We keep hearing the same thing from university labs working on robotic keyhole surgery: they can't open up a clinical robot, and building their own eats two years of a PhD. I want us to offer a two-armed research robot for the bench, with open drawings, so a lab can repair and change it. It's for phantoms and tissue samples in a dry room, never patients. Only the end that goes through the port gets wet, and it is rinsed afterwards. We'd build about seven systems a year, each to order. Price matters in a middling way: a grant has to cover it, but nobody will thank us for a toy.

Each arm works a gripping tool through a standard 10 mm trocar, and the tool must pivot at the port without dragging on it. The ports are about 100 mm apart. I need at least 60° of tilt side to side, 80° fore and aft, and 200 mm of reach past the port. The tool rolls through a whole turn; its wrist and jaws swing at least 75° each way. It should carry 0.5 kg at the jaws and grip with 8 N at the tips. Speeds: 180°/s for the tilts, 300 mm/s in and out, 720°/s for the tool's own movements. If power is cut, the arms must stay where they are. Students should be able to swap a tool by hand, without readjusting the drive.

The whole thing has to fit on a 1.4 m wide bench and stay under 30 kg, so two people can lift it. The customer's control rack is a given: 48 V servo amplifiers of up to 12 A, a switched 24 V safety line and 5 V for sensors. We have an ordinary instrument maker's shop with saws, lathes, mills, a printer and a welder, and the usual suppliers for sheet work, castings, mouldings, grinding, heat treatment and plating.

## Design

**Keeping the port still**

The port decides the layout. If a general-purpose arm holds the pivot in software, every joint error ends up at the port: with the tool held 412 mm away, 1° of lag moves the port 7 mm. Parallelograms hold it mechanically, but their bars must span from port to tool guide, and they put more pivots between base and tool. I choose a spherical linkage. The shoulder, elbow and tool axes all meet at the port, so two plain hinges can't move it.

The shoulder axis is horizontal, with 75° of arc to the elbow axis and 52° from there to the tool. With the elbow working from 45° to 135°, the tool stands 46° to 112° from the shoulder axis, a sideways tilt of 66°. A second arc of 45° would give only 59° and miss the target. The shoulder swings 90°. The two arms face each other with their ports 106 mm apart.

**Where the motors go**

Three axes place the tool and four work it: roll, wrist and two jaws. I estimate the moving links at 2.0 kg an arm. Even with all of that at the carriage's far position, 0.47 m out, the shoulder needs 2.0 × 9.81 × 0.47 = 9.2 N m. A tool drive weighs 0.39 kg, so four on the carriage would add 7 N m, before counting elbow and insertion drives. All seven motors therefore stand on the base and pull through stainless ropes.

End to end, the seven drives would take about 1.4 m an arm. Six stand upright in a row instead, and the shoulder's lies level behind them. Over the ribbon loops the robot is about 1.24 m wide.

The three large drives are 150 W motors with 12.25:1 gearheads, rated at 2.2 N m. The gearhead passes on about 0.8 and the ropes 0.94. On a rope radius of 6.1 mm, a 63 mm sector gives the shoulder 17 N m, a 56 mm sector gives the elbow 15 N m, and the carriage gets 270 N. Insertion needs far less, but one common drive saves a spare. The tool axes have 60 W motors with 3.7:1 gearheads.

**Keeping the drive ropes taut**

The amplifiers are limited to 4.5 A and 3 A, which caps the pull at 433 N in the 1.19 mm ropes and 90 N in the 0.61 mm ones. Pretension is a little over half of that, 230 and 48 N, so the drives can't slacken either run of an arm loop. Under drive, a thick run then sees at most 230 + 433/2 = 446 N, and a sheave that turns it right round 890 N. Those sheaves run on needle cups rated at 1.22 kN static. An arm pushed until its brake slips uses all of that: 3.7 N m / 6.1 mm is about 600 N in one run, and 1.2 kN on the sheave. Friction in the gearhead adds to that: at its 0.8 the sheave sees 1.2 / 0.8 = 1.5 kN, too much for its cup. These sheaves must get longer cups that bear more than this. The sheaves' root diameter is 16 times the rope's.

Each capstan is split. The upper half carries one run; the lower half is a collar with the other run, which a tommy bar turns until the loop is taut. A screw then clamps it. A pin or teeth would allow only coarse steps. A flanged bearing beside each winding takes much of the ropes' load off the gearhead.

Every loop passes over the joints before its own, so moving one joint turns later ones. The controller must add these shares.

**A straight rail**

The carriage runs on a size 9 profile rail, 400 mm long, with two blocks. Behind it the upper spar is only 12 × 15.5 mm. The four tool loops pull down on its inner side, 28 to 40 mm out: 2 × 48 N × 136 mm = 13 N m. Left alone, that could bend the bare spar 13,000 × 300² / (2 × 69,000 × 2,232) = 3.8 mm. I put the insertion rope's lifting sheave 28.4 mm out on the other side, where 2 × 230 N × 28.4 mm gives the same moment back to the spar below it.

**The tool**

The shaft is a 10 mm stainless tube with 0.8 mm of wall, and six rope runs go through it to wrist and jaws. Each jaw run crosses three small sheaves at the wrist, the two runs on opposite sides, so one gains what the other loses as the wrist bends.

For swapping, the tool is a closed unit, strung on the bench. It is passed through the shaft guide with its jaws shut, laid between four chamfered keepers and held by two thumb screws. Two dowels set its drums over four spindles. Each spindle has one sprung, tapered plunger off its centre, which drops into its drum's slot in one position only, so the zero returns. Roll's drum makes two turns between its stops and could engage a turn out, so the shaft needs a mark for setting roll to its middle first. No drive rope is touched.

Roll needs a whole turn and still a stop to home on. A fixed stop loses the width of its own parts, so a loose ring lies between drum and head, and roll stops at 183° each way.

**Making seven a year**

Most pieces are needed 7 or 14 times a year, and no mould or casting pattern pays at that number. The frame is sawn from slotted 6063 profile. Bases, links, carriers and the arms' brackets are milled from 6061; flat panels are laser-cut, with precise holes reamed on the mill. Capstans are turned from C45, and shafts from 42CrMo4 with ground seats. Wet parts are stainless or bronze; the jaws are hardened 420. The tool head and shaft guide are acetal. Many arm parts exist in left and right versions, which costs programs but no tooling. Gearmotors, brakes, encoders, rails, bearings and swaged rope ends are bought.

**Wiring, assembly and service**

Nothing electrical crosses a joint. Ten-way ribbons run from the encoders, and wire pairs from motors and brakes, to one board at each base's outer end. A round connector beside it brings power for motors and brakes from the rack; the encoders' 5 V and signals go through a header on the board.

The frame is squared first. Each base is then filled with its bearings and drives and screwed to its mount plate. Link 1 goes onto the shoulder shaft, and the pulleys follow along it through the empty seat of the inner bearing. Link 2 comes complete with rail and carriage. The drive ropes are strung next, tensioned, cycled and tensioned again, and the finished tools are laid on last. The ropes are wear parts: their ends stay reachable with the drives in place, and 3 mm holes lead a key to the walled-in set screws.

**Check against the brief**

The model that follows doesn't yet contain the changes that I call for above and below, and all of them hold up its release.

- Ports 106 mm apart: met.
- Tilt: 66° and 90°, met for each alone. The elbow also swings the tool fore and aft, so over a full 60° sideways only 78° of the 80° is free everywhere: just missed. The elbow takes 90 − 78 = 12°, so the shoulder must swing 80 + 12 = 92°, say 93°; its sector, stops and clearances have to be worked out for that. The range also lies mostly on one side: with the elbow at 90°, the tips swing from 12° forward to 78° to the rear.
- Reach: met straight down, where the bench ends it at 222 mm; the tips can go 244 mm past the port. Missed where the tips point 43° to 60° to the rear: there the frame's rear top bar can stop them after about 135 mm. The frame's rear bars must move back 90 mm on longer depth bars, which puts the top one √(198² + 82²) = 214 mm from the port and makes the frame deeper.
- 10 mm trocar: met by nominal size; drag in the seal is to be tested.
- Roll ±180°, wrist and jaws ±86°: met.
- 0.5 kg: met on torque, provided that the plungers' tapers hold, which is to be tested. The wrist needs 4.9 N × 31 mm = 0.15 N m and has 0.20 rated. The tube bends about 2 mm under this load sideways, and no sensor sees it.
- Grip: 0.20 N m / 18 mm = 11 N before the friction of the wrist's plain sheaves; to be tested. Full grip with the whole load on one jaw needs 0.23 N m, which is short-time only. So the small gearheads must go from 3.7:1 to at least 3.7 × 0.232 / 0.198 = 4.34:1, with the current limit lowered to keep the ropes at 90 N.
- Speed: to be tested. The fastest large motor turns at 600 rad/s, or 730 with both tilts at full speed too, against 150 W / 0.18 N m = 830 rad/s.
- Power cut: missed by the tool axes, which have no brakes; to be tested for the other three. Three brakes hold 3.7 N m at their capstans, 38 N m at the shoulder against 9.2, but through friction-clamped collars. I estimate that these slip at 6 N m or more.
- Tool swap by hand: met with two thumb screws, once the shaft has its mark for roll.
- 48 V: met, at 4.5 and 3 A against 12 A.
- 5 V: an arm's encoders draw 7 × 0.4 W / 5 V = 0.56 A; please tell us what the rack can give.
- 24 V: to be checked against the rack. With a brake on every axis an arm draws up to 7 × 7 W / 24 V = 2.0 A instead of 0.9 A, and the brakes must share wires, since 14 motor and 14 brake wires are too many for the connector's 23 contacts.
- Width 1.24 m: met. Mass about 23 kg by estimate, or 25 kg with eight more brakes of up to 0.19 kg each and the longer depth bars; to be weighed.
- Open drawings: still to be made from the model.
- Price: not costed; parts and hours must be added up, and you must name what a grant can bear.

The weak spots are my own trade-offs. The tool axes have no brakes, so a grip may relax when power goes. That can't stay, since up to 0.5 kg could fall: each tool drive must get a small spring-applied brake, which adds height and weight, draws on the 24 V line and needs four more terminals on a board whose ten blocks are taken. Whether it closes before the stretched ropes have loosened the grip is to be tested. Encoders sit on the motors, so rope stretch goes unmeasured. The thick ropes bend tightly on their capstans, at 9 rope diameters, and the tool's ropes more tightly still, at 5. Their life must be found by cycling them under load; if it is too short, the capstans must grow and the tool's ropes be changed more often, since the wrist has no room for larger sheaves. Plain sheaves at the wrist will take some of the grip. More tension would stall them, so the tool's ropes are strung to only 35 N, and their return runs go slack in a hard grasp. The shoulder shaft is 10 mm thick and stands about 100 mm out of the base on one side; its flex under load needs measuring. The tool has no seals, so rinse water can climb the tube to the head's steel bearings. A soft plug round the six runs, above the clevis, must stop it.

design.py (build123d, millimetres) builds the pieces and their assembly, and ends with product, the parts list, where each made piece names the folder of its shop programs. Part 1 of 5:

FILE: design.py
"""Raven II: two cable-driven spherical arms for keyhole surgery on a slotted frame."""
import contextlib
import itertools
import math

from build123d import *


# ---------------------------------------------------------------- frame
BAR = 25.4  # 1 inch T-slot profile, slot 6.5 for M6 nuts
SLOT = [(3.25, 0), (3.25, 2.2), (7.1, 2.2), (7.1, 3.7), (2.6, 8.2)]  # half width and depth of the slot's corners
BAR_CORE, BAR_R = 5.2, 2
FOOT_L, TOP_L, DEPTH_L, POST_L, UPRIGHT_L = 914.4, 635, 304.8, 88.9, 208
FRAME_W, FRAME_FRONT, UPRIGHT_BACK = 609.6, -222, -68  # the fan of ropes passes behind the mount plates
ANGLE_LEG, ANGLE_SHORT, ANGLE_T, ANGLE_W = 50, 25, 4, 24
CAP_T = 3
MOUNT_W, MOUNT_T, MOUNT_LOW, MOUNT_HIGH = 57, 6, 165, 242
MOUNT_BOLTS = [(x, z) for x in (-BAR / 2, BAR / 2) for z in (173, 173 + BAR)]  # into the upright's slots
MOUNT_SCREWS = [(-22, 233.5), (0, 233.5), (22, 233.5), (-22, 221.5), (22, 221.5)]

# ---------------------------------------------------------------- linkage
# Each arm is measured from its remote centre; x runs outward along the shoulder axis.
CENTRE_X, CENTRE_Z = 53, 222
ARC_1, ARC_2 = 75, 52
LIFT_RANGE, FOLD_RANGE, DEPTH_RANGE = (25, 115), (45, 135), (146, 412)
ROLL_RANGE, WRIST_RANGE = 180, 86
POSE = {"left": dict(lift=30, fold=56, depth=325, jaws=40), "right": dict(lift=30, fold=51.5, depth=307.5, jaws=2)}
THICK, THIN = 1.19, 0.61  # 7 x 19 stainless rope; 7 x 49 inside the tool
PRETENSION = {THICK: 230, THIN: 48}  # N; a little over half of the pull at the amplifiers' current limits, 433 and 90 N, so that no run of the arm goes slack
ROPE_ENDS = {THICK: (1.5, 3.2, 5), THIN: (0.8, 2, 3)}  # a rope's hole, and the width and depth of the room for its swaged stop
IDLER_D, IDLER_W, IDLER_ROOT, IDLER_R = 10, 4, 8.2, 4.6  # grooved ball bearing and its rope radius
SHEAVE_D, SHEAVE_ROOT, SHEAVE_R = 22, 19, 10.1  # the thick ropes' sheaves, 16 rope diameters at the root, and their rope radius
GROOVE_R, FLARE = 0.65, 20  # their grooves' round floor, and each flank's angle
NEEDLE, RETURN_NEEDLE, PULLEY_NEEDLE = (3, 6.5, 6), (6, 10, 6), (12, 16, 10)  # HK0306, HK0606 and HK1210: bore, outside, width
SHEAVE_HUB, RETURN_HUB, PIN_L, PIN_HEAD, END_PLAY = 8.2, 13, 15, (8.5, 1.2), 0.1
GUARD_D, GUARD_GAP = 3, 0.3  # posts that keep a rope in its groove while it is strung; it lies 0.3 under the rim, and so 0.6 from them
PULLEY_D, PULLEY_W, PULLEY_ROOT, PULLEY_GROOVE, PULLEY_SLOT, PULLEY_R, PULLEY_LIP = 20, 4.8, 16.6, 1, 1.2, 9, 14
THICK_D, THICK_W, THICK_ROOT, THICK_GROOVE, THICK_R = 20.8, 6, 18.4, 1.25, 9.8  # the thick ropes' joint pulleys
THRUST_FACE, THRUST_STEP, SPACER_D = 13.6, 0.6, 11.6  # rings beside them
RETURN_D, RETURN_ROOT, RETURN_BORE = 23, 20, 6
LANE = 8  # from one loop to the next at shoulder and elbow
AXLE_D, AXLE_COLLAR, AXLE_THREAD = 10, 12.5, 8
ELBOW_CORE, ELBOW_THREAD, SHOULDER_GRIP, ELBOW_GRIP = 8, 6, 5, 8.5  # each nut reaches through its bearing and rides on the shaft
SHOULDER_TIP, ELBOW_TIPS = 100, (88, 205)  # where nuts and head end
SLIP, PIN_PLAY, PLAY, PRESS, RING_PRESS, SOFT_PRESS, LEAD_IN = 0.01, 0.04, 0.05, 0.02, 0.006, 0.05, 0.3  # fits, on the diameter
DOWEL_D, DOWEL_L, ANCHOR_D, TOMMY_D = 3, 10, 1.5, 3.1  # hardened dowels; holes in which ropes end; holes for a tommy bar
NIPPLE, NIPPLE_SUNK, NIPPLE_SLOT = (4, 3), 3.5, 2.2  # barrel nipples on the sectors
GROOVE_W, DIP_R, DIP_ANGLE, DISC_D = 1.4, 5, 6, 20  # the sectors' rope groove, its bend down to a nipple, and the cutter that ends it
MAIN_BEARING = (10, 19, 5, 21, 1)  # F6800: bore, outside, width, flange, its thickness
EAR_BEARING = (12, 21, 5, 23, 1.1)  # F6801; the shoulder's pulleys go onto their shaft through its seat
TWIN_BEARING = (10, 19, 5, None, 0)  # 6800; it shares the load of the main bearing beside the shoulder's sector
DRUM_BEARING = (10, 15, 4, 16.5, 0.8)  # F6700
SHIELD_STEP = (0.7, 0.5)  # on a bearing's inner ring: off its diameter, and its length
SPINDLE_BEARING = (5, 10, 4, 11.6, 0.8)  # MF105
LARGE_STEADY, SMALL_STEADY = (15, 24, 5, 26, 1.1), (12, 18, 4, 19.5, 0.8)  # F6802 and F6701 take the ropes' pull off the gearheads
PULLEY_BEARING = (10, 15, 3)  # open 6700, in each thin loop's joint pulley
PITCHES = {2: 0.4, 2.5: 0.45, 3: 0.5, 4: 0.7, 5: 0.8, 6: 1, 8: 1.25}
CLEAR = {2.5: 2.9, 3: 3.4, 4: 4.5, 5: 5.5, 6: 6.6}
SINK = {3: 6.2, 4: 7.8, 5: 9.5}

# ---------------------------------------------------------------- drives
LARGE = dict(gear=42, can=40, flange=8, ring=47, neck=51, rear=122, end=178, pilot=28, pcd=35, screw=4, shaft=12, out=24, ratio=12.25, mount=48)
SMALL = dict(gear=32, can=30, flange=6, ring=24, neck=24, rear=92, end=105, pilot=19, pcd=26, screw=3, shaft=6, out=16, ratio=3.7, mount=33)
PILOT_H, REAR_SHAFT, REAR_FLAT, REAR_PCD = 2, 6, 2.5, 28
REAR_RING = (26, SMALL["can"], 2)  # the small motors' bright end ring: bore, outside, height
BRAKE_MOUNT_W, BRAKE_MOUNT_T, BRAKE_D, BRAKE_L, BRAKE_PCD = 54, 14, 46, 25, 40
POST_AT, POST_H, ENCODER_PLATE_T = 22.5, 27, 3
ENCODER_W, ENCODER_NOSE, ENCODER_H, ENCODER_SCREWS, PLUG_Z = 30, 26, 18, 11.5, 8
PLUG = (17, 6, 8)  # ten-way ribbon plug, 2.54 mm pitch
LARGE_CLAMP = dict(d=22, thick=9, screw=4, length=12, hole=4.3, sink=7.4, at=7, seat=4, saw=32, saw_at=15.5)  # a tension collar's hub; its screw, class 12.9, is tightened to 5 N m
SMALL_CLAMP = dict(d=18, thick=7, screw=3, length=10, hole=CLEAR[3], sink=5.8, at=6.2, seat=3.5, saw=20, saw_at=12)  # its screw, class 12.9, is tightened to 2 N m
# Capstans are measured from the gearhead's face
LARGE_CAPSTAN = dict(hub=20, bearing=LARGE_STEADY, steady=28, drum=11, rope=THICK, pitch=1.4, hand=1, bed=(0.7, 0.45), anchor=38.5, seam=44.5, drum_end=62, end=73, set=4, set_at=16, clamp=LARGE_CLAMP)
SHOULDER_CAPSTAN = dict(LARGE_CAPSTAN, seam=43, drum_end=48.5, end=57.5)
LEFT_SHOULDER_CAPSTAN = dict(SHOULDER_CAPSTAN, hand=-1)  # its bed is left-handed, so that each run leaves it in line with its groove in the sector
SMALL_CAPSTAN = dict(hub=14, bearing=SMALL_STEADY, steady=14, drum=10, rope=THIN, pitch=0.8, hand=1, bed=(0.35, 0.25), anchor=26.5, seam=32.5, drum_end=50, end=59, set=3, set_at=9, clamp=SMALL_CLAMP)
CENTRE_DEPTH, RUN_OUT, BED_FLANK, DEAD_TURNS = 2.5, 1.5, 30, 2
KEY_HOLE, END_WAY = 3, 15  # holes for a key to each capstan's set screw, and the width of the way to a thick rope's end
HUB_START, STUB_D = 3, 8
SLIT = 0.8  # in a tension collar

# ---------------------------------------------------------------- base
BASE_LOW, BASE_TOP, DECK_TOP, BASE_HALF = -7.5, 4.5, 17, 25
NOSE_X, HEAD_X, DECK_END, BASE_END = 204, 226, 341, 470
HEAD_FRONT, HEAD_BACK = -66, 79  # cross head for pulley board and shoulder drive
LUG_X = (238, 334)
TALL_MOUNT, SHORT_MOUNT, SMALL_MOUNT, LOW_MOUNT = 28, 12, 12, 6.5
FAN = (25, 31.5, 53.5, 60, 66.5, 88.5)  # the runs' distance from the axis at the pulley board
# Upright drives, in the order of the fan: axis, x, size, deck, mount height, and the rope that its own axis and all earlier ones draw
DRIVES = [("jaw B", 233, SMALL, DECK_TOP, LOW_MOUNT, 310), ("jaw A", 270, SMALL, DECK_TOP, LOW_MOUNT, 310), ("elbow", 315, LARGE, DECK_TOP, SHORT_MOUNT, 105),
          ("wrist", 358, SMALL, BASE_TOP, SMALL_MOUNT, 310), ("roll", 397, SMALL, BASE_TOP, SMALL_MOUNT, 360), ("insertion", 445, LARGE, BASE_TOP, TALL_MOUNT, 295)]
WALK_ROOM = 3  # room in base and pulley board for the runs, which walk along their capstan's groove
END_ROOM, LARGE_END_ROOM, ROOM_FRONT = 7, 4, -20  # the base is hollowed from behind, so that the ropes' ends in the jaws' and the insertion's capstans lie open
SHAFT_SET_X, SHAFT_SEAT = 212, 18
BOARD_T, BOARD_SKIN, BOARD_HALF, BOARD_WING, BOARD_START, BOARD_PAD = 6, 1.5, 66, 85, 126, (56, 65)
BOARD_SCREWS = [(x, y) for x in (210, 220) for y in (-60.5, 60.5)]
BRACKET_T, BRACKET_SCREWS, BRACKET_SUNK = 12, (36, 72), 6
SHOULDER_MOTOR = (67, 52)  # lies level behind the row, where link 1 swings clear of its tension collar
SHOULDER_PLANES, SHOULDER_RETURN = (202, 199.5), (-25.5, 71.5)
SHOULDER_R, SHOULDER_SPAN, SHOULDER_STOP, SECTOR_X = 63, (-32, 72), 53, (196, 203.5)
SHOULDER_SCREWS, SHOULDER_DOWELS = (25, 42), [(18, -1.5), (33.5, -1.5)]
STOP_D, STOP_L, OVERRUN = 4, 12, 1  # homing stops, one degree past each end
PANEL_T, PANEL_HALF, PANEL_TOP, PANEL_SCREWS, PANEL_SCREW_Z = 3, 50, 136, 6, -2
PCB_W, PCB_H, PCB_R, PCB_T, PCB_LOW, PCB_GAP = 100, 128, 2, 1.6, 8, 5
PCB_HOLES = [(x, y) for x in (-45, 45) for y in (5, 40, 123)]
PCB_HEADERS = [(-33 + 11 * k, 90) for k in range(7)]
PCB_BLOCKS = [(x, 63 + 12 * k) for x in (-45, 45) for k in range(5)]
PCB_INLETS = [(-32, 28), (32, 28)]
PCB_OUTLET = (0, 119)
SOCKET_X, SOCKET_Z, SOCKET_D, SOCKET_HOLES, SOCKET_W = 511, 28, 28.5, 13.5, 44  # shell size 18 square-flange receptacle

# ---------------------------------------------------------------- link 1
EAR_R, LINK_HALF, SKIN, FLOOR_START = 12, 12, 2, 14
INNER_EAR, OUTER_EAR = (124, 131), (180, 189)
SHOULDER_LANES = [135.5 + LANE * k for k in range(6)]
ELBOW_LANES = [139 + LANE * k for k in range(5)]
MID_LANES = [146.5] + [157.2 + 10.2 * k for k in range(4)]
ONWARD = (0, 1, 2, 5, 3, 4)  # each shoulder lane's lane at the elbow: the elbow's own loop crosses between the jaws' runs to the outside
MID_BOSS = (125.5, -6)  # a cover screw halfway along the inner wall: out from the centre, and along the wall
MID_INNER, MID_OUTER, MID_OUTER_ANGLE, MID_WALL, BULGE_X, BULGE_R = 122, 195, 33, 3, 154, 60
ELBOW_INNER_EAR, ELBOW_OUTER_EAR = (110, 119), (189, 198)
MOUTH, COVER_MOUTH, SECTOR_SLOT = 28, 32, (180, 80)  # room for link 2 and its sector
LEVEL, INSERTION_LEVEL, ELBOW_LEVEL, SHIM = 7.5, 6.5, 3.25, 0.5  # the two runs' height in the link
WINDOWS = [(131, 163, -25, -13), (131, 181, 13, 25)]  # slots in the floor, through which ropes are led and seen with the cover on
ELBOW_R, ELBOW_PLANE, ELBOW_SPAN, ELBOW_STOP, ELBOW_SECTOR_X = 56, 186, (-9, 174), 42, (182.5, 187.5)
ELBOW_GUIDE, GUIDE_LUG, ELBOW_CROSSING, ELBOW_BEND = (67, 12.85), 6, (148.5, 89.5), 94
ELBOW_SCREWS, ELBOW_DOWELS = (22, 42), [(32, 0), (50, 0)]

# ---------------------------------------------------------------- link 2 and rail
# On the rail, x points to the outer side, y up the tool and z to the front; the tool's axis is x = z = 0.
LINK2_HALF, WEB_HALF, COVER2_T, SPINE = 10, 4, 1.5, 10
INNER_FLANGE, OUTER_FLANGE, FOOT_END = (125.5, 132.5), (174.5, 182.5), 246
COUNTER_Z, COUNTER_L = -22.5, 55  # a row of counter pulleys outside the elbow takes the runs that come over the inside of its bend, so that none wraps more than half a turn
COVER2_START, COVER2_BACK, COVER2_SLOT = 30, -69, (137.5, 143, 41, 57)  # the insertion rope comes out through the slot
RAIL_START, RAIL_L, RAIL_PITCH, RAIL_W, RAIL_H, RAIL_Z = 146, 400, 20, 9, 6.5, -40.5  # size 9 miniature rail
BLOCK_W, BLOCK_H, BLOCK_HOLES = 20, 10, 7.5
LONG_BLOCK, SHORT_BLOCK = dict(at=108, length=39.9, holes=8), dict(at=15.5, length=28.9, holes=5)  # two blocks take the ropes' moment
CARRIER_BACK, SPAR_BACK, SPAR_HALF, CARRIER_START, RIB, RIB_BACK = -46, -56, 6, 134, (10.1, 16), -52
FRONT_RUN, BACK_RUN = -27, -48
BANK_X, SPOT_D = 13, 12
INNER_BANDS, OUTER_BANDS = [40 - 4 * k for k in range(4)], [32 + 4 * k for k in range(4)]  # the tool loops' runs beside the rail
# The tool loops' pull lies on the spar's inner side. The insertion rope's lies on its outer side, with the same moment, so the spar stays straight at every depth
LIFT_X, LIFT_Y, HAUL_Z = round(sum(INNER_BANDS) * PRETENSION[THIN] / PRETENSION[THICK], 1), 439, -36.5
DRAW_X, DRAW_Y, DRAW_Z = COUNTER_Z - SHEAVE_R, 161.5, -54  # two sheaves lead the run that draws the carriage down to the front of the carrier
ANCHORS, ANCHOR_T, ANCHOR_BACK, ANCHOR_SLOT, ANCHOR_FLOOR = [(DRAW_X, 42), (LIFT_X, 14)], 4, -38.5, 1.5, HAUL_Z + 0.6  # slotted lugs for the two runs' ends behind the carriage
PIN_BOSS, PIN_TOE = 6, 9  # metal round a sheave's pin, from its axis, and from the lowest pin to the carrier's end
TOP_Y, LOW_Y, CHEEK = 555, 132, 3  # the lower return pulleys clear link 1 with the elbow folded onto its stop
TOP_FOOT, TOP_STRUT, TOP_SCREWS, TOP_BACK, TOP_FRONT = 462, (533, 545), (486, 541), -46.5, -32
FORK_TAIL, FORK_SCREWS, FORK_FRONT = (145, 154), (15, 36), -33.5
GUIDE_Y, GUIDE_D, GUIDE_SCREWS, GUIDE_STOP, FUNNEL = (CARRIER_START, 138), 16, [(-4, 140), (4, 140)], -26, 1.5

# ---------------------------------------------------------------- carriage and tool
CARRIAGE_HALF, CARRIAGE_L, FLOOR, PAD_TOP, ADAPTER_TOP, BLOCK_SEAT = 32, 120, (-33, -29), -20, -16, -25
CROSSINGS = [32 + 14 * k for k in range(4)]  # where the tool loops cross the carriage
SPINDLE_X, SPINDLE_DRUM, SPINDLE_ANCHOR, SPINDLE_RIM, SHOULDER_D = 12.5, 10, -25.8, -23.6, 11.4
ANCHOR_ROOM = (2.4, 3)  # width and depth of the room in a spindle for one stop, swaged over the ends of both runs
PLUNGER_D, PLUNGER_AT, PLUNGER_TAPER, PLUNGER_STROKE, PLUNGER_WAIST, PLUNGER_FOOT = 3, 2.9, 12, 1.7, 2, -23.4
KEY_W, KEY_DEPTH, KEY_GAP = 2.5, 1.2, 0.2  # the slot in a tool drum, how far its plunger enters, and each face's gap to the seat
CATCH_AT = (1.1, -21.8)  # the pin that keeps a plunger in
SPRING_PIN_D, SPRING_PIN_L, SPRING_PIN_WALL, SPRING_PIN_CHAMFER, SPRING_PIN_SLOT = 1.5, 8, 0.3, 0.35, 0.18  # ISO 8752, as fitted
SPRING = dict(wire=0.25, outer=2.8, active_coils=4, free_length=6, fitted_length=4)
ADAPTER_SCREWS, ADAPTER_SUNK = [(x, y) for x in (-15, 15) for y in (8, 112)], 2
ADAPTER_RELIEF = 4  # the carriage's threads start so deep, and its screws stretch over two diameters
ADAPTER_DOWELS, DOWEL_SLOT, DOWEL_OUT = [(0, 94), (0, 15.5)], 4.5, 3.5  # in a hole and a slot, they set each spindle's two bearings in line
GUIDE_OUT = 2  # the guide dowels stand so far out under the tool head, and set its drums over the spindles
KEEPER_X, KEEPER_ROWS, KEEPER_PITCH, KEEPER_L, KEEPER_H = 28, (27, 87), 8, 16, 5
TAIL_POST, TAIL_POST_SIZE = (-44.5, 6), (6, 12, 5.5)  # on the tip of the carriage's arm; its screw holds a rope's tail while the loops are strung
LATCHES, LATCH_L = [(-16, 16), (16, 16)], 35
HEAD_HALF, HEAD_LUG, HEAD_L, HEAD_FLOOR, HEAD_TOP, LID_T = 24, 29, 96, -11, 11, 3
HEAD_ROOM = (21, 22, 88.5)  # half width, start, end
LID_SCREWS = [(x, y) for x in (-18, 18) for y in (6, 92)]
DRUM_D, DRUM_RIM, DRUM_ANCHOR, DRUM_PILOT, SPOOL_TOP, SPOOL_FLATS = 6, (4.2, 5.2), 3.9, (4.5, 1.5), 17, 8
ROLL_DRUM_D, ROLL_NOSE, ROLL_HUB, ROLL_RIM, ROLL_ANCHOR, SET_AT = 12.4, 11.8, (21, 25.2, 31), 16, 7, 3
DOG_D, DOG_L, DOG_SCREW_L, DOG_ANGLE = 2, 0.7, 4, 45  # dog points in the tube's wall carry thrust and torque
LUG_D, LUG_L, LUG_AT, RING_D, RING_T, TAB_W, TAB_AT, TAB_ROOM = 2, 8, 8.5, 14.6, 2, 3, 12.5, 5.8  # roll's homing stop
GUIDE_POSTS, GUIDE_ROOT, GUIDE_W, GUIDE_LEVELS = [(-4.3, 51), (4.3, 65)], 5.2, 1.55, (0.8, 2.4)
SHAFT_D, SHAFT_BORE, SHAFT_TOP, WRIST_Y = 10, 8.4, 44, -359  # passes a 10 mm trocar
CLEVIS_BASE, CLEVIS_SPIGOT, CLEVIS_FLOOR, CLEVIS_GAP, CLEVIS_BORE, CLEVIS_EAR = 12, 2, 7.7, 6.84, 6.7, 4
CLEVIS_WAY, WAY_AT, WAY_ANGLE = 2, 2.9, -36  # a slot across the bore for the two outermost runs: its width, its ends' centres and its angle
WRIST_L, WRIST_EAR, WRIST_HALF, WRIST_DRUM, JAW_L, JAW_HUB, JAW_DRUM, JAW_HALF = 13, 3, 3.6, 2.6, 18, 4.2, 2.6, 2
PIVOT_PIN, BUSH_D, BUSH_L, WRIST_PIN_L = 2, 3, 1.5, 9.6  # wrist and jaws turn on bronze bushes
WEB_T, WEB_TOP, WRIST_LUG, ROPE_STEP, ROPE_ROOM = 2.5, 7.7, 4.3, 1.1, 1.1
SHEAVE_W, SHEAVE_GROOVE, SHEAVE_PLANES = 1.05, 0.65, (1.815, 2.875)  # each jaw run has three sheaves at the wrist
WRIST_SHEAVE, WRIST_IDLER, NEAR_IDLER, FAR_IDLER = (6, 4.6), (4.4, 3.2), 5.3, (1.45, 5.25)  # outside and root; places before and behind the wrist pin
JAW_FORK, JAW_HEEL, JAW_SHIM, SHIM_D, TOOL_NIPPLE = 3.4, 3.2, 0.2, 6.6, (1.5, 1.5)  # each rope runs through the middle of its barrel
TEETH, TOOTH_PITCH, TOOTH_START, TOOTH_D, TOOTH_CREST, TOOTH_VALLEY = 9, 1.2, 16.2, 1.6, -0.08, 0.12  # from the plane in which the jaws meet

X, Y, Z = Vector(1, 0, 0), Vector(0, 1, 0), Vector(0, 0, 1)
UP = (Align.CENTER, Align.CENTER, Align.MIN)
CUT = Mode.SUBTRACT


# ================================================================ places worked out from the sizes
def polar(r, angle):
    return r * math.cos(math.radians(angle)), r * math.sin(math.radians(angle))


def ring(d, count, start, z=0):
    return [(*polar(d / 2, start + 360 * k / count), z) for k in range(count)]


def meet(first, second):
    """Where two lines cross; each is (angle of its normal, distance from the origin)."""
    (a, b), (c, d) = polar(1, first[0]), polar(1, second[0])
    return (first[1] * d - second[1] * b) / (a * d - b * c), (second[1] * a - first[1] * c) / (a * d - b * c)


def at_elbow(r, back):
    """In link 1: r along the elbow axis, and back from it toward the shoulder."""
    return meet((ARC_1, r), (ARC_1 - 90, back))


def at_middle(r, along):
    """In link 1's middle stretch: r out from the centre, and along it toward the elbow."""
    return meet((ARC_1 / 2, r), (ARC_1 / 2 + 90, along))


def at_rail(y, z):
    """A place beside the rail, in link 2."""
    return meet((ARC_2, y), (ARC_2 + 90, z))


def on_flange(x, z):
    """In link 2: where the line at x reaches the depth z behind the tool."""
    return meet((0, x), (ARC_2 + 90, z))


def spindles(hand=1):
    return [(hand * SPINDLE_X * (-1) ** (k + 1), y + (SPINDLE_DRUM + THIN) / 2) for k, y in enumerate(CROSSINGS)]


def guard(wheel, toward, d=IDLER_D):
    """Where a post stands beside a wheel, in the middle of the rope's wrap."""
    x, y = polar((d + GUARD_D) / 2 + GUARD_GAP, toward)
    return wheel[0] + x, wheel[1] + y


def on_lane(x, z):
    """Beside the rail: where the line at x in link 2 reaches the depth z; gives y up the tool."""
    return Vector(on_flange(x, z)).dot(Vector(polar(1, ARC_2)))


def lift_sheave():
    """Beside the rail: centre and axis of the slanted sheave that turns the insertion rope from under the elbow's pulley up behind the spar."""
    lane, z = ELBOW_LANES[0] + THICK_GROOVE, HAUL_Z - 2 * SHEAVE_R
    corner = Vector(LIFT_X, on_lane(lane, z), z)
    rise = math.atan2(LIFT_X, on_flange(lane, z)[1]) + math.asin(THICK_R / math.hypot(LIFT_X, on_flange(lane, z)[1]))
    coming = X.cross(ELBOW_WAY) * math.cos(rise) + X * math.sin(rise)
    axis = Y.cross(coming).normalized()
    return corner + (Y - coming).normalized() * (SHEAVE_R / math.cos(math.radians(coming.get_angle(Y) / 2))), axis


def block_screws(block):
    return [(i * BLOCK_HOLES, block["at"] + j * block["holes"]) for i in (-1, 1) for j in (-1, 1)]


BENDS_R = [SHEAVE_R] + [IDLER_R] * 4  # in the order of the elbow's lanes
FIRST_BENDS = [meet((0, x - BENDS_R[k]), (ARC_1 / 2, MID_LANES[k] - BENDS_R[k])) if k < len(MID_LANES) else ELBOW_CROSSING for x, k in zip(SHOULDER_LANES, ONWARD)]
SECOND_BENDS = [meet((ARC_1, lane - r), (ARC_1 / 2, m - r)) for lane, m, r in zip(ELBOW_LANES, MID_LANES, BENDS_R)] + [at_elbow(ELBOW_PLANE - SHEAVE_R, ELBOW_BEND)]
ELBOW_PINS, INSERTION_PINS = [ELBOW_CROSSING, SECOND_BENDS[-1]], [FIRST_BENDS[0], SECOND_BENDS[0]]
IDLER_PINS = [p for p in FIRST_BENDS + SECOND_BENDS if p not in ELBOW_PINS + INSERTION_PINS]
COVER1_SCREWS = [(sum(INNER_EAR) / 2, 19), (sum(OUTER_EAR) / 2, 19), (sum(OUTER_EAR) / 2, 60), *[at_elbow(sum(ELBOW_INNER_EAR) / 2, d) for d in (34, 48)],
                 *[at_elbow(sum(ELBOW_OUTER_EAR) / 2, d) for d in (85, 98)], at_middle(*MID_BOSS)]
COVER2_SCREWS = [(x, y) for x in (sum(INNER_FLANGE) / 2, sum(OUTER_FLANGE) / 2) for y in (COVER2_START + 4, on_flange(x, COVER2_BACK)[1] - 7)]
THICK_LANES = {"shoulder": [x for x, drive in zip(SHOULDER_LANES[::-1], DRIVES) if drive[2] is LARGE], "elbow": ELBOW_LANES[:1]}
COUNTER_PLANES = [ELBOW_LANES[0] - THICK_GROOVE] + [x - PULLEY_GROOVE for x in ELBOW_LANES[1:]]
BANK_ENDS, BANK_Y = ([place(x, BACK_RUN) for x in ELBOW_LANES[1:]] for place in (on_flange, on_lane))
ELBOW_WAY = Vector(0, polar(1, ARC_2)[0], -polar(1, ARC_2)[1])  # the elbow axis, seen from the rail
BANK_SEATS = [Vector(s * BANK_X, y, BACK_RUN) - X.cross(ELBOW_WAY) * IDLER_R - ELBOW_WAY * (IDLER_W / 2) for y in BANK_Y for s in (-1, 1)]
INNER_BANK = [(IDLER_R - x, y + IDLER_R) for x, y in zip(INNER_BANDS, BANK_Y)]
OUTER_BANK = [(x - IDLER_R, y - IDLER_R) for x, y in zip(OUTER_BANDS, BANK_Y)]
CARRIAGE_IN = [(IDLER_R - x, y + IDLER_R) for x, y in zip(INNER_BANDS, CROSSINGS)]
CARRIAGE_OUT = [(x - IDLER_R, y - IDLER_R) for x, y in zip(OUTER_BANDS, CROSSINGS)]
HUB_HALF = RETURN_NEEDLE[2] / 2
LIFT_CENTRE, LIFT_AXIS = lift_sheave()
LIFT_SEAT, TOP_SEAT = LIFT_CENTRE - LIFT_AXIS * HUB_HALF, Vector(LIFT_X - HUB_HALF, LIFT_Y, HAUL_Z - SHEAVE_R)
DRAW_SEATS = [Vector(DRAW_X + HUB_HALF, on_lane(COUNTER_PLANES[0] - SHEAVE_R, DRAW_Z), DRAW_Z), Vector(DRAW_X + HUB_HALF, DRAW_Y, HAUL_Z - SHEAVE_R)]
FAN_R = [SHEAVE_R if drive[2] is LARGE else IDLER_R for drive in DRIVES]
FAN_IDLERS = [(x + r, y - r) for x, y, r in zip(SHOULDER_LANES[::-1], FAN, FAN_R)]
THIN_FAN, THICK_FAN = ([(x, s * y) for (x, y), drive in zip(FAN_IDLERS, DRIVES) if drive[2] is size for s in (-1, 1)] for size in (SMALL, LARGE))
FAN_SEAT, THICK_SEAT = -PULLEY_R - IDLER_W / 2, -THICK_R - HUB_HALF
BOARD_TOP = FAN_SEAT - WALK_ROOM
RETURN_SEAT = SHOULDER_PLANES[0] + HUB_HALF
RAIL_HOLES = [RAIL_START + RAIL_PITCH / 2 + RAIL_PITCH * k for k in range(RAIL_L // RAIL_PITCH)]
RETURN_Z = (FRONT_RUN + BACK_RUN) / 2
TOP_STACK, LOW_STACK = ((min(bands) - IDLER_W / 2, max(bands) + IDLER_W / 2) for bands in (INNER_BANDS, OUTER_BANDS))
UPRIGHT_X = FRAME_W / 2 + BAR
LUG_Y = UPRIGHT_BACK + MOUNT_T
SHOULDER_FACE = NOSE_X + BRACKET_T + TALL_MOUNT
BLOCK_SCREWS = block_screws(LONG_BLOCK) + block_screws(SHORT_BLOCK)
THICK_ROOM = LANE - PULLEY_BEARING[2] / 2  # from a thick pulley's middle to the next bearing
RACE_L = PULLEY_NEEDLE[2] + 2 * END_PLAY
SHOULDER_END, ELBOW_END = SHOULDER_LANES[0] - THICK_ROOM - SHOULDER_GRIP, INNER_FLANGE[0] - ELBOW_GRIP  # where each shaft's thread begins
PULLEY_SLEEVE = (INNER_FLANGE[1], ELBOW_LANES[-1] + PULLEY_BEARING[2] / 2, OUTER_FLANGE[0] - END_PLAY)  # its end, its shoulder and its head's end
KEEPER_SCREWS = [(s * KEEPER_X, y + k * KEEPER_PITCH / 2) for s in (-1, 1) for y in KEEPER_ROWS for k in (-1, 1)]
TAIL_SCREW = (*TAIL_POST, FLOOR[1] + TAIL_POST_SIZE[2] / 2)
SPRING_SEAT = PLUNGER_FOOT - SPRING["fitted_length"]
ROLL_START = HEAD_ROOM[1] + MAIN_BEARING[4]
ROLL_SPACER = (MAIN_BEARING[2] - MAIN_BEARING[4], ROLL_START - MAIN_BEARING[2])
ROLL_SCREW, RING_Y = sum(ROLL_HUB[1:]) / 2, (ROLL_START + ROLL_HUB[1] - RING_T) / 2
RING_SWING = 180 - math.degrees(math.asin((TAB_W + LUG_D) / 2 / LUG_AT))
NIPPLE_AT, NIPPLE_HALF = WRIST_DRUM + THIN / 2, TOOL_NIPPLE[1] / 2
POSTS = [(i * POST_AT, j * POST_AT) for i in (-1, 1) for j in (-1, 1)]
FERRULE = (3, 5)  # swaged rope stop


# ================================================================ features
def sketch(plane, corners):
    """A closed outline; a third number rounds that corner."""
    with BuildSketch(plane) as drawn:
        Polygon(*[p[:2] for p in corners], align=None)
        for r in sorted({p[2] for p in corners if len(p) > 2}):
            fillet([drawn.vertices().sort_by_distance((*p[:2], 0))[0] for p in corners if p[2:] == (r,)], r)
    return drawn.sketch


def box(x0, x1, y0, y1, r=None):
    return [(x, y, r) if r else (x, y) for x, y in ((x0, y0), (x1, y0), (x1, y1), (x0, y1))]


def both_sides(corners):
    return corners + [(-p[0], *p[1:]) for p in corners[::-1]]


def pad(corners, low, high, plane=Plane.XY, mode=Mode.ADD):
    extrude(sketch(plane.offset(low), corners), high - low, dir=plane.z_dir, mode=mode)


def turn(profile, mode=Mode.ADD):
    """Revolves (diameter, z) corners about z."""
    revolve(sketch(Plane.XZ, [(d / 2, z) for d, z in profile]), Axis.Z, mode=mode)


def drill(mouths, way, d, depth, mode=CUT):
    with Locations(*[Plane(p, z_dir=way).location for p in mouths]):
        Cylinder(d / 2, depth, align=UP, mode=mode)


def pointed_hole(mouths, way, d, depth):
    """A blind hole that ends in the drill's point."""
    drill(mouths, way, d, depth)
    with Locations(*[Plane(Vector(p) + way * depth, z_dir=way).location for p in mouths]):
        Cone(d / 2, 0, 0.3 * d, align=UP, mode=CUT)


def tap(mouths, way, d, depth):
    """A blind thread, drilled three pitches deeper."""
    drill(mouths, way, d, depth)
    drill(mouths, way, d - PITCHES[d], depth + 3 * PITCHES[d])


def sink(mouths, way, d, depth, head):
    """A clearance hole with a counterbore for the head."""
    drill(mouths, way, CLEAR[d], depth)
    drill(mouths, way, SINK[d], head)


def seat(mouths, way, d, depth, lead=LEAD_IN):
    """A bore that fits, with its lead-in."""
    drill(mouths, way, d, depth)
    with Locations(*[Plane(p, z_dir=way).location for p in mouths]):
        Cone(d / 2 + lead, d / 2, lead, align=UP, mode=CUT)


def steady_seat(mouth, way, c, face, depth):
    """The seat of a capstan's bearing, in a plate that starts face under the gearhead."""
    _, d, _, flange, thick = c["bearing"]
    sunk = c["steady"] + thick - face
    drill([mouth], way, flange + 0.5, sunk)
    seat([Vector(mouth) + way * sunk], way, d - SLIP, depth - sunk)


def rope_end(mouth, way, rope, depth):
    """A rope's hole; its swaged stop lies sunk at the mouth, so far that the fine drill cuts five diameters at most."""
    hole, wide, least = ROPE_ENDS[rope]
    deep = max(least, depth - 5 * hole)
    drill([mouth], way, hole, depth)
    pointed_hole([mouth], way, wide, deep)


def round_groove(root, z):
    """A thick rope's groove in a wheel: a round floor between flared flanks."""
    apex, high = root / 2 + GROOVE_R - GROOVE_R / math.sin(math.radians(FLARE)), 3
    half = high * math.tan(math.radians(FLARE))
    revolve(sketch(Plane.XZ, [(apex, z, GROOVE_R), (apex + high, z - half), (apex + high, z + half)]), Axis.Z, mode=CUT)


def centre_hole(z):
    """Corners for a turned end that runs on the tailstock."""
    return [(0, z + CENTRE_DEPTH), (2 * CENTRE_DEPTH * math.tan(math.radians(30)), z)]


def level(spots, z):
    return [(p[0], p[1], z) for p in spots]


def fan(plane, inner, outer, start, end, r=0):
    """Part of a ring between two angles."""
    with BuildSketch(plane) as drawn:
        with BuildLine():
            arcs = [CenterArc((0, 0), radius, start, end - start) for radius in (inner, outer)]
            for k in (0, 1):
                Line(arcs[0] @ k, arcs[1] @ k)
        make_face()
        if r:
            fillet(drawn.vertices(), r)
    return drawn.sketch


def round_ear(plane, radius, low, high):
    """Rounds an ear that ends at x = -radius about the plane's origin."""
    with BuildSketch(plane.offset(low)) as corners:
        Rectangle(radius + 1, 2 * radius + 2, align=(Align.MAX, Align.CENTER))
        Circle(radius, mode=CUT)
    extrude(corners.sketch, high - low, dir=plane.z_dir, mode=CUT)


def handed(part, side):
    return part if side == "right" else mirror(part, Plane.YZ)


# ================================================================ frame
def bar_section(cells):
    """The T-slot profile, one or two cells wide."""
    slot = both_sides([(x, BAR / 2 - deep) for x, deep in [(SLOT[0][0], -1), *SLOT[1:]]])
    middles = [BAR * (k - (cells - 1) / 2) for k in range(cells)]
    faces = [Pos(x, 0) * Rot(0, 0, a) for x in middles for a in (0, 180)] + [Pos(middles[0], 0) * Rot(0, 0, 90), Pos(middles[-1], 0) * Rot(0, 0, -90)]
    with BuildSketch() as section:
        RectangleRounded(cells * BAR, BAR, BAR_R)
        with Locations(*faces):
            add(sketch(Plane.XY, slot), mode=CUT)
        with Locations(*[(x, 0) for x in middles]):
            Circle(BAR_CORE / 2, mode=CUT)
        if cells > 1:  # the void between the cells
            add(sketch(Plane.XY, both_sides([(3.4, 10.5), (3.4, 7.4), (8.2, 2.6), (8.2, -2.6), (3.4, -7.4), (3.4, -10.5)])), mode=CUT)
    return section.sketch


def cut_bar(length, cells=1):
    with BuildPart() as bar:
        extrude(bar_section(cells), length / 2, both=True)
    return bar.part


def make_foot_bar():
    return cut_bar(FOOT_L)


def make_top_bar():
    return cut_bar(TOP_L)


def make_depth_bar():
    return cut_bar(DEPTH_L)


def make_post():
    return cut_bar(POST_L)


def make_upright():
    return cut_bar(UPRIGHT_L, 2)


def angle_holes(leg):
    return [BAR / 2, 1.5 * BAR][:1 + (leg == ANGLE_LEG)]


def cut_angle(second_leg):
    with BuildPart() as angle:
        pad([(0, 0), (ANGLE_LEG, 0), (ANGLE_LEG, ANGLE_T), (ANGLE_T, ANGLE_T), (ANGLE_T, second_leg), (0, second_leg)], -ANGLE_W / 2, ANGLE_W / 2)
        drill([(x, 0, 0) for x in angle_holes(ANGLE_LEG)], Y, CLEAR[6], ANGLE_T)
        drill([(0, y, 0) for y in angle_holes(second_leg)], X, CLEAR[6], ANGLE_T)
    return angle.part


def make_corner_bracket():
    return cut_angle(ANGLE_LEG)


def make_post_bracket():
    return cut_angle(ANGLE_SHORT)


def make_mount_plate():
    with BuildPart() as plate:
        pad(box(-MOUNT_W / 2, MOUNT_W / 2, MOUNT_LOW, MOUNT_HIGH, 4), 0, MOUNT_T)
        drill(level(MOUNT_BOLTS, 0), Z, CLEAR[6], MOUNT_T)
        drill(level(MOUNT_SCREWS, 0), Z, CLEAR[5], MOUNT_T)
    return plate.part


# ================================================================ base
def gear_screw(size, deck, mount):
    """Length of the screws that hold a gearhead through base and mount, and the depth of their counterbores."""
    room = END_ROOM * (size is SMALL and deck == DECK_TOP)
    grip = deck + mount - BASE_LOW - room
    length = 5 * math.floor((grip + size["screw"] / 2 - 0.5) / 5)
    return length, room + grip + 1.5 * size["screw"] - length


def make_base(side="right"):
    with BuildPart() as base:
        lug = [(LUG_X[0] - 7, -BASE_HALF, 8), (LUG_X[0], LUG_Y, 3), (LUG_X[1], LUG_Y, 3), (DECK_END, -BASE_HALF, 8)]
        pad([(NOSE_X, HEAD_FRONT, 3), (HEAD_X, HEAD_FRONT, 3), (LUG_X[0] - 4, LUG_Y, 10), (LUG_X[1], LUG_Y, 3), lug[3], (BASE_END, -BASE_HALF), (BASE_END, BASE_HALF),
             (HEAD_X, BASE_HALF, 6), (HEAD_X, HEAD_BACK, 3), (NOSE_X, HEAD_BACK, 3)], BASE_LOW, BASE_TOP)
        pad([(NOSE_X, -BASE_HALF), *lug[:2], (LUG_X[1] - 4, LUG_Y, 3), (DECK_END, -BASE_HALF + 6, 3), (DECK_END, BASE_HALF - 1, 3), (NOSE_X, BASE_HALF - 1)], BASE_TOP, DECK_TOP)
        for _, x, size, deck, mount, _ in DRIVES:  # capstan bearings, gearhead screws and key holes
            c = LARGE_CAPSTAN if size is LARGE else SMALL_CAPSTAN
            steady_seat((x, 0, deck), -Z, c, mount, deck - BASE_LOW)
            sink([(x + p[0], p[1], BASE_LOW) for p in ring(size["pcd"], 4, 45)], Z, size["screw"], deck - BASE_LOW, gear_screw(size, deck, mount)[1])
            if c["set_at"] > mount:
                drill([(x, 0, deck + mount - c["set_at"])], Y, KEY_HOLE, BASE_HALF)
        near, far, last = DRIVES[0][1], DRIVES[1][1] + SMALL["mount"] / 2, DRIVES[-1][1]
        for s in (-1, 1):  # ways for the jaws' runs
            pad([(near, s * 2), (near, s * 19), (NOSE_X - 3, s * 27.5), (NOSE_X - 3, s * 14.5)], BASE_LOW, BASE_LOW + WALK_ROOM, mode=CUT)
        pad(box(HEAD_X + 3, far, ROOM_FRONT, HEAD_BACK, 4), BASE_LOW, BASE_LOW + END_ROOM, mode=CUT)
        pad(box(last - END_WAY / 2, last + END_WAY / 2, ROOM_FRONT, HEAD_BACK, 4), BASE_LOW, BASE_LOW + LARGE_END_ROOM, mode=CUT)
        seat([(NOSE_X, 0, 0)], X, AXLE_D, DRIVES[0][1] - NOSE_X)  # shoulder shaft, H7
        drill([(SHAFT_SET_X, 0, DECK_TOP)], -Z, 5, DECK_TOP)
        drill(level(BOARD_SCREWS, BASE_LOW), Z, 4, BASE_TOP - BASE_LOW)
        sink([(NOSE_X + BRACKET_T / 2, y, BASE_LOW) for y in BRACKET_SCREWS], Z, 4, BASE_TOP - BASE_LOW, 4.5)
        tap([(UPRIGHT_X - CENTRE_X + x, LUG_Y, z - CENTRE_Z) for x, z in MOUNT_SCREWS], Y, 5, 9)
        tap([(BASE_END, y, PANEL_SCREW_Z) for y in (-PANEL_SCREWS, PANEL_SCREWS)], -X, 4, 7)
    return handed(base.part, side)


def motor_mount(size, c, height):
    half = size["mount"] / 2
    with BuildPart() as mount:
        pad(box(-half, half, -half, half, 4), 0, height)
        seat([(0, 0, height)], -Z, size["pilot"] + 0.1, height)  # the gearhead's pilot
        drill(ring(size["pcd"], 4, 45), Z, CLEAR[size["screw"]], height)
        if c["set_at"] < height:
            drill([(0, 0, height - c["set_at"])], Y, KEY_HOLE, half)
    return mount.part


def make_tall_large_mount():
    return motor_mount(LARGE, LARGE_CAPSTAN, TALL_MOUNT)


def make_short_large_mount():
    return motor_mount(LARGE, LARGE_CAPSTAN, SHORT_MOUNT)


def make_tall_small_mount():
    return motor_mount(SMALL, SMALL_CAPSTAN, SMALL_MOUNT)


def make_short_small_mount():
    return motor_mount(SMALL, SMALL_CAPSTAN, LOW_MOUNT)


def make_brake_mount():
    half = BRAKE_MOUNT_W / 2
    with BuildPart() as mount:
        pad(box(-half, half, -half, half, 4), 0, BRAKE_MOUNT_T)
        drill([(0, 0, 0)], Z, 16, BRAKE_MOUNT_T)
        sink(ring(REAR_PCD, 3, 30, BRAKE_MOUNT_T), -Z, 3, BRAKE_MOUNT_T, 6.5)
        tap(ring(BRAKE_PCD, 3, 90, BRAKE_MOUNT_T) + level(POSTS, BRAKE_MOUNT_T), -Z, 3, 9)
    return mount.part


def make_encoder_plate():
    half = BRAKE_MOUNT_W / 2
    with BuildPart() as plate:
        pad(box(-half, half, -half, half, 4), 0, ENCODER_PLATE_T)
        drill([(0, 0, 0)], Z, 10, ENCODER_PLATE_T)
        drill(level(POSTS, 0), Z, CLEAR[3], ENCODER_PLATE_T)
        drill([(x, 0, 0) for x in (-ENCODER_SCREWS, ENCODER_SCREWS)], Z, 2.5, ENCODER_PLATE_T)
    return plate.part


def rope_bed(c, end, seam):
    """A helix from the middle of the run-out to past the seam. Its floor and both flanks touch the rope, and its crests are flat; a round bed needs a form tool"""
    (floor, deep), root, pitch, toward = c["bed"], c["drum"] / 2, c["pitch"], math.copysign(1, seam - end)
    over, first = deep + 0.03, end - toward * RUN_OUT / 2 - pitch * (toward < 0)
    mouth = floor / 2 + over * math.tan(math.radians(BED_FLANK))
    section = sketch(Plane.XZ, [(root, -floor / 2), (root + over, -mouth), (root + over, mouth), (root, floor / 2)])
    one_turn = sweep(section, Edge.make_helix(pitch, pitch, root, lefthand=c["hand"] < 0), is_frenet=True, mode=Mode.PRIVATE)
    turns = [(0, 0, first + toward * k * pitch) for k in range(math.ceil((abs(seam - end) + RUN_OUT) / pitch))]
    for every_other in (turns[::2], turns[1::2]):
        with Locations(*every_other):
            add(one_turn, mode=CUT)


def crest(c):
    return c["drum"] + 2 * c["bed"][1]


def bed_span(c, collar):
    """From the seam to the run-out before the next shoulder."""
    return (-c["seam"], RUN_OUT - c["drum_end"]) if collar else (-c["steady"] - c["bearing"][2] - 0.5 - RUN_OUT, -c["seam"])

def capstan(c, size, centred=True):
    """The upper half of a split capstan, which carries one run."""
    bore, floor, stub, journal, neck = size["shaft"], -size["out"] - 0.5, STUB_D - PRESS, c["bearing"][0] - PRESS, c["drum"] - 0.2
    hub_end, (top, seam) = 0.5 - c["steady"], bed_span(c, False)
    drum = [(journal, top + RUN_OUT + 0.4), (journal - 0.8, top + RUN_OUT), (neck, top + RUN_OUT), (neck, top), (crest(c), top), (crest(c), seam)]
    tail = [(stub, seam), (stub, 0.5 - c["end"]), (stub - 1, -c["end"]), *(centre_hole(-c["end"])[::-1] if centred else [(0, -c["end"])])]
    with BuildPart() as part:
        turn([(0, floor), (bore, floor), (bore, -HUB_START - 0.3), (bore + 0.6, -HUB_START), (c["hub"] - 1, -HUB_START), (c["hub"], -HUB_START - 0.5), (c["hub"], hub_end), (journal, hub_end), *drum, *tail])
        rope_bed(c, top, seam)
        drill([(0, 0, -c["set_at"])], Y, c["set"], c["hub"])  # set screw on the shaft's flat
        rope_end((0, crest(c) / 2, -c["anchor"]), -Y, c["rope"], crest(c))
    return part.part


def make_large_capstan():
    return capstan(LARGE_CAPSTAN, LARGE)


def make_shoulder_capstan():
    return capstan(SHOULDER_CAPSTAN, LARGE, False)


def make_left_shoulder_capstan():
    return capstan(LEFT_SHOULDER_CAPSTAN, LARGE, False)


def make_small_capstan():
    return capstan(SMALL_CAPSTAN, SMALL)


def collar_anchor(c):
    return -(crest(c) + ROPE_ENDS[c["rope"]][0]) / 2 - 0.1


def clamp_seat(c):
    """Where the head of a tension collar's screw bears."""
    return c["clamp"]["at"], c["clamp"]["seat"], -c["drum_end"] - c["clamp"]["thick"] / 2


def tension_collar(c):
    """The lower half of a split capstan, which carries the other run. With the axis set so that the runs part at the seam, a tommy bar turns it, winding and all,
    until the loop is taut; the screw then draws its slit shut."""
    hub, (x, _, middle) = c["clamp"], clamp_seat(c)
    (top, end), d, face, low, neck = bed_span(c, True), hub["d"], -c["drum_end"], -c["drum_end"] - hub["thick"], c["drum"] - 0.2
    with BuildPart() as collar:
        turn([(STUB_D, low), (d - 1, low), (d, low + 0.5), (d, face), (neck, face), (neck, end), (crest(c), end), (crest(c), top), (STUB_D + 0.6, top), (STUB_D, top - 0.3)])
        rope_bed(c, end, top)
        drill([(x, 0, middle)], -Y, hub["screw"], d)
        drill([(x, 0, middle)], Y, hub["hole"], d)
        drill([clamp_seat(c)], Y, hub["sink"], d)
        drill([(hub["saw_at"], -SLIT / 2, middle)], Y, hub["saw"], SLIT)  # it runs on into the drum, so that the hub is free to close
        drill([(0, 0, middle)], Y, TOMMY_D, d)
        rope_end((collar_anchor(c), 0, low), Z, c["rope"], hub["thick"])
    return collar.part


def make_tension_collar():
    return tension_collar(SMALL_CAPSTAN)


def make_large_tension_collar():
    return tension_collar(LARGE_CAPSTAN)


def make_shoulder_tension_collar():
    return tension_collar(SHOULDER_CAPSTAN)


def make_left_shoulder_tension_collar():
    return tension_collar(LEFT_SHOULDER_CAPSTAN)


def make_pulley_board():
    low, (inner, outer) = BOARD_TOP - BOARD_T, BOARD_PAD
    with BuildPart() as board:
        wing = [(BOARD_START, BOARD_WING, 5), (FAN_IDLERS[-1][0] + 14, BOARD_WING, 8), (NOSE_X - 8, BOARD_HALF, 8), (HEAD_X, BOARD_HALF, 3)]
        pad(wing + [(p[0], -p[1], *p[2:]) for p in wing[::-1]], low, BOARD_TOP)
        for s in (-1, 1):  # a pad between the runs of roll and insertion, and windows
            pad(box(NOSE_X, HEAD_X - 1, s * inner, s * outer, 3), BOARD_TOP, BASE_LOW)
            pad([(181, s * 58, 4), (198, s * 58, 4), (198, s * 18, 4)], low, BOARD_TOP, mode=CUT)
            pad([(132, s * 6, 4), (132, s * 54, 4), (168, s * 6, 4)], low, BOARD_TOP, mode=CUT)
            x, y = FAN_IDLERS[-1]
            drill([(*guard((x, s * y), s * 160, SHEAVE_D), BOARD_TOP)], Z, GUARD_D, BASE_LOW - BOARD_TOP, Mode.ADD)  # each other wheel is guarded by its neighbour's rim
        drill(level(THIN_FAN, BOARD_TOP), Z, 7, FAN_SEAT - BOARD_TOP, Mode.ADD)
        drill(level(THICK_FAN, BOARD_TOP), Z, 2 * PIN_BOSS, THICK_SEAT - BOARD_TOP, Mode.ADD)
        drill(level(THIN_FAN, low), Z, 3, FAN_SEAT - low)
        drill(level(THICK_FAN, low), Z, RETURN_BORE - PRESS, THICK_SEAT - low)
        sink(level(BOARD_SCREWS, low), Z, 4, BASE_LOW - low, BOARD_T - BOARD_SKIN)
    return board.part


def make_shoulder_bracket(side="right"):
    """Carries the level motor, the sheave that turns one run round, and the homing stop."""
    (y, z), half = SHOULDER_MOTOR, LARGE["mount"] / 2
    with BuildPart() as bracket:
        pad([(BASE_HALF + 2, BASE_TOP), (HEAD_BACK, BASE_TOP), (y + half, z - half, 10), (y + half, z + half, 6), (-10, z + half, 10), (-31, 79, 5), (-33, 66, 5), (-4, 46, 6), (BASE_HALF + 2, 40, 8)],
            NOSE_X, NOSE_X + BRACKET_T, Plane.YZ)
        steady_seat((NOSE_X + BRACKET_T, y, z), -X, SHOULDER_CAPSTAN, TALL_MOUNT, BRACKET_T)
        sink([(NOSE_X, y + p[0], z + p[1]) for p in ring(LARGE["pcd"], 4, 45)], X, 4, BRACKET_T, BRACKET_SUNK)
        pad(box(y - 19, y + half + 5, z - END_WAY / 2, z + END_WAY / 2, 4), NOSE_X, NOSE_X + LARGE_END_ROOM, Plane.YZ, CUT)  # the way to the rope's end
        pad(box(SHOULDER_RETURN[0] - SHEAVE_D, SHOULDER_RETURN[0] + SHEAVE_D / 2 + 1, z, z + 2 * half), NOSE_X, RETURN_SEAT, Plane.YZ, CUT)
        drill([(RETURN_SEAT, *SHOULDER_RETURN)], X, RETURN_BORE - PRESS, BRACKET_T)
        drill([(NOSE_X, 0, SHOULDER_STOP)], X, STOP_D - PRESS, BRACKET_T)
        tap([(NOSE_X + BRACKET_T / 2, v, BASE_TOP) for v in BRACKET_SCREWS], Z, 4, 10)
    return handed(bracket.part, side)


def make_board_panel():
    with BuildPart() as panel:
        pad(both_sides([(BASE_HALF, BASE_LOW, 2), (PANEL_HALF, PCB_LOW, 4), (PANEL_HALF, PANEL_TOP, 4)]), 0, PANEL_T)
        for low, high in ((24, 52), (68, 118)):  # windows
            pad(box(-36, 36, low, high, 8), 0, PANEL_T, mode=CUT)
        drill([(x, PANEL_SCREW_Z, 0) for x in (-PANEL_SCREWS, PANEL_SCREWS)], Z, CLEAR[4], PANEL_T)
        drill([(x, y + PCB_LOW, 0) for x, y in PCB_HOLES], Z, 3, PANEL_T)
    return panel.part


def make_junction_board():
    with BuildPart() as board:
        pad(box(-PCB_W / 2, PCB_W / 2, 0, PCB_H, PCB_R), 0, PCB_T)
        drill(level(PCB_HOLES, 0), Z, 3.2, PCB_T)
    return board.part


def make_socket_bracket():
    foot, wall, shelf = BASE_END + PANEL_T, 4, 2.5
    with BuildPart() as bracket:
        pad([(foot, BASE_LOW), (foot + wall, BASE_LOW), (foot + wall, shelf), (SOCKET_X, shelf), (SOCKET_X, SOCKET_Z + 23), (SOCKET_X - wall, SOCKET_Z + 23),
             (SOCKET_X - wall, shelf + wall), (foot, shelf + wall)], -SOCKET_W / 2, SOCKET_W / 2, Plane.XZ)
        drill([(foot, y, PANEL_SCREW_Z) for y in (-PANEL_SCREWS, PANEL_SCREWS)], X, CLEAR[4], wall)
        drill([(SOCKET_X, 0, SOCKET_Z)], -X, SOCKET_D + 0.5, wall)
        drill([(SOCKET_X, i * SOCKET_HOLES, SOCKET_Z + j * SOCKET_HOLES) for i in (-1, 1) for j in (-1, 1)], -X, 3, wall)
    return bracket.part


# ================================================================ shoulder and elbow
def axle_end(d, thread):
    """The threaded end, from z = 0 at the end of the plain part."""
    relief = thread - 1.6
    return [*centre_hole(-11), (relief, -11), (thread, -10.2), (thread, -2), (relief, -2), (relief, 0.5), (d - 1, 0.5), (d, 1)]


def bearing_faces(inner, outer, first=MAIN_BEARING):
    """Outer faces of the two bearings, whose flanges lie on the ears' outer faces."""
    return inner[0] - first[4], outer[1] + MAIN_BEARING[4]


SHOULDER_FACES, ELBOW_FACES = bearing_faces(INNER_EAR, OUTER_EAR, EAR_BEARING), bearing_faces(ELBOW_INNER_EAR, ELBOW_OUTER_EAR)


def make_shoulder_shaft():
    d, stop, nose = AXLE_D - SLIP, SHOULDER_FACES[1] - SHOULDER_END, NOSE_X - SHOULDER_END
    with BuildPart() as shaft:
        turn([*axle_end(d, AXLE_THREAD), (d, stop), (AXLE_COLLAR, stop), (AXLE_COLLAR, nose), (d, nose), (d, nose + SHAFT_SEAT - 0.5), (d - 1, nose + SHAFT_SEAT), (0, nose + SHAFT_SEAT)])
    return shaft.part


def make_elbow_shaft():
    """Its step and its nut clamp link 2 and the sleeve of pulleys between them."""
    core, d, (step, head, end) = ELBOW_CORE - SLIP, AXLE_D - SLIP, (x - ELBOW_END for x in (OUTER_FLANGE[1], ELBOW_FACES[1], ELBOW_TIPS[1]))
    with BuildPart() as shaft:
        turn([*axle_end(core, ELBOW_THREAD), (core, step), (d - 0.4, step), (d, step + 0.5), (d, head), (AXLE_COLLAR, head), (AXLE_COLLAR, end - 0.5), (AXLE_COLLAR - 1, end), (0, end)])
        drill([(0, -AXLE_COLLAR, (head + end) / 2)], Y, TOMMY_D, 2 * AXLE_COLLAR)
    return shaft.part
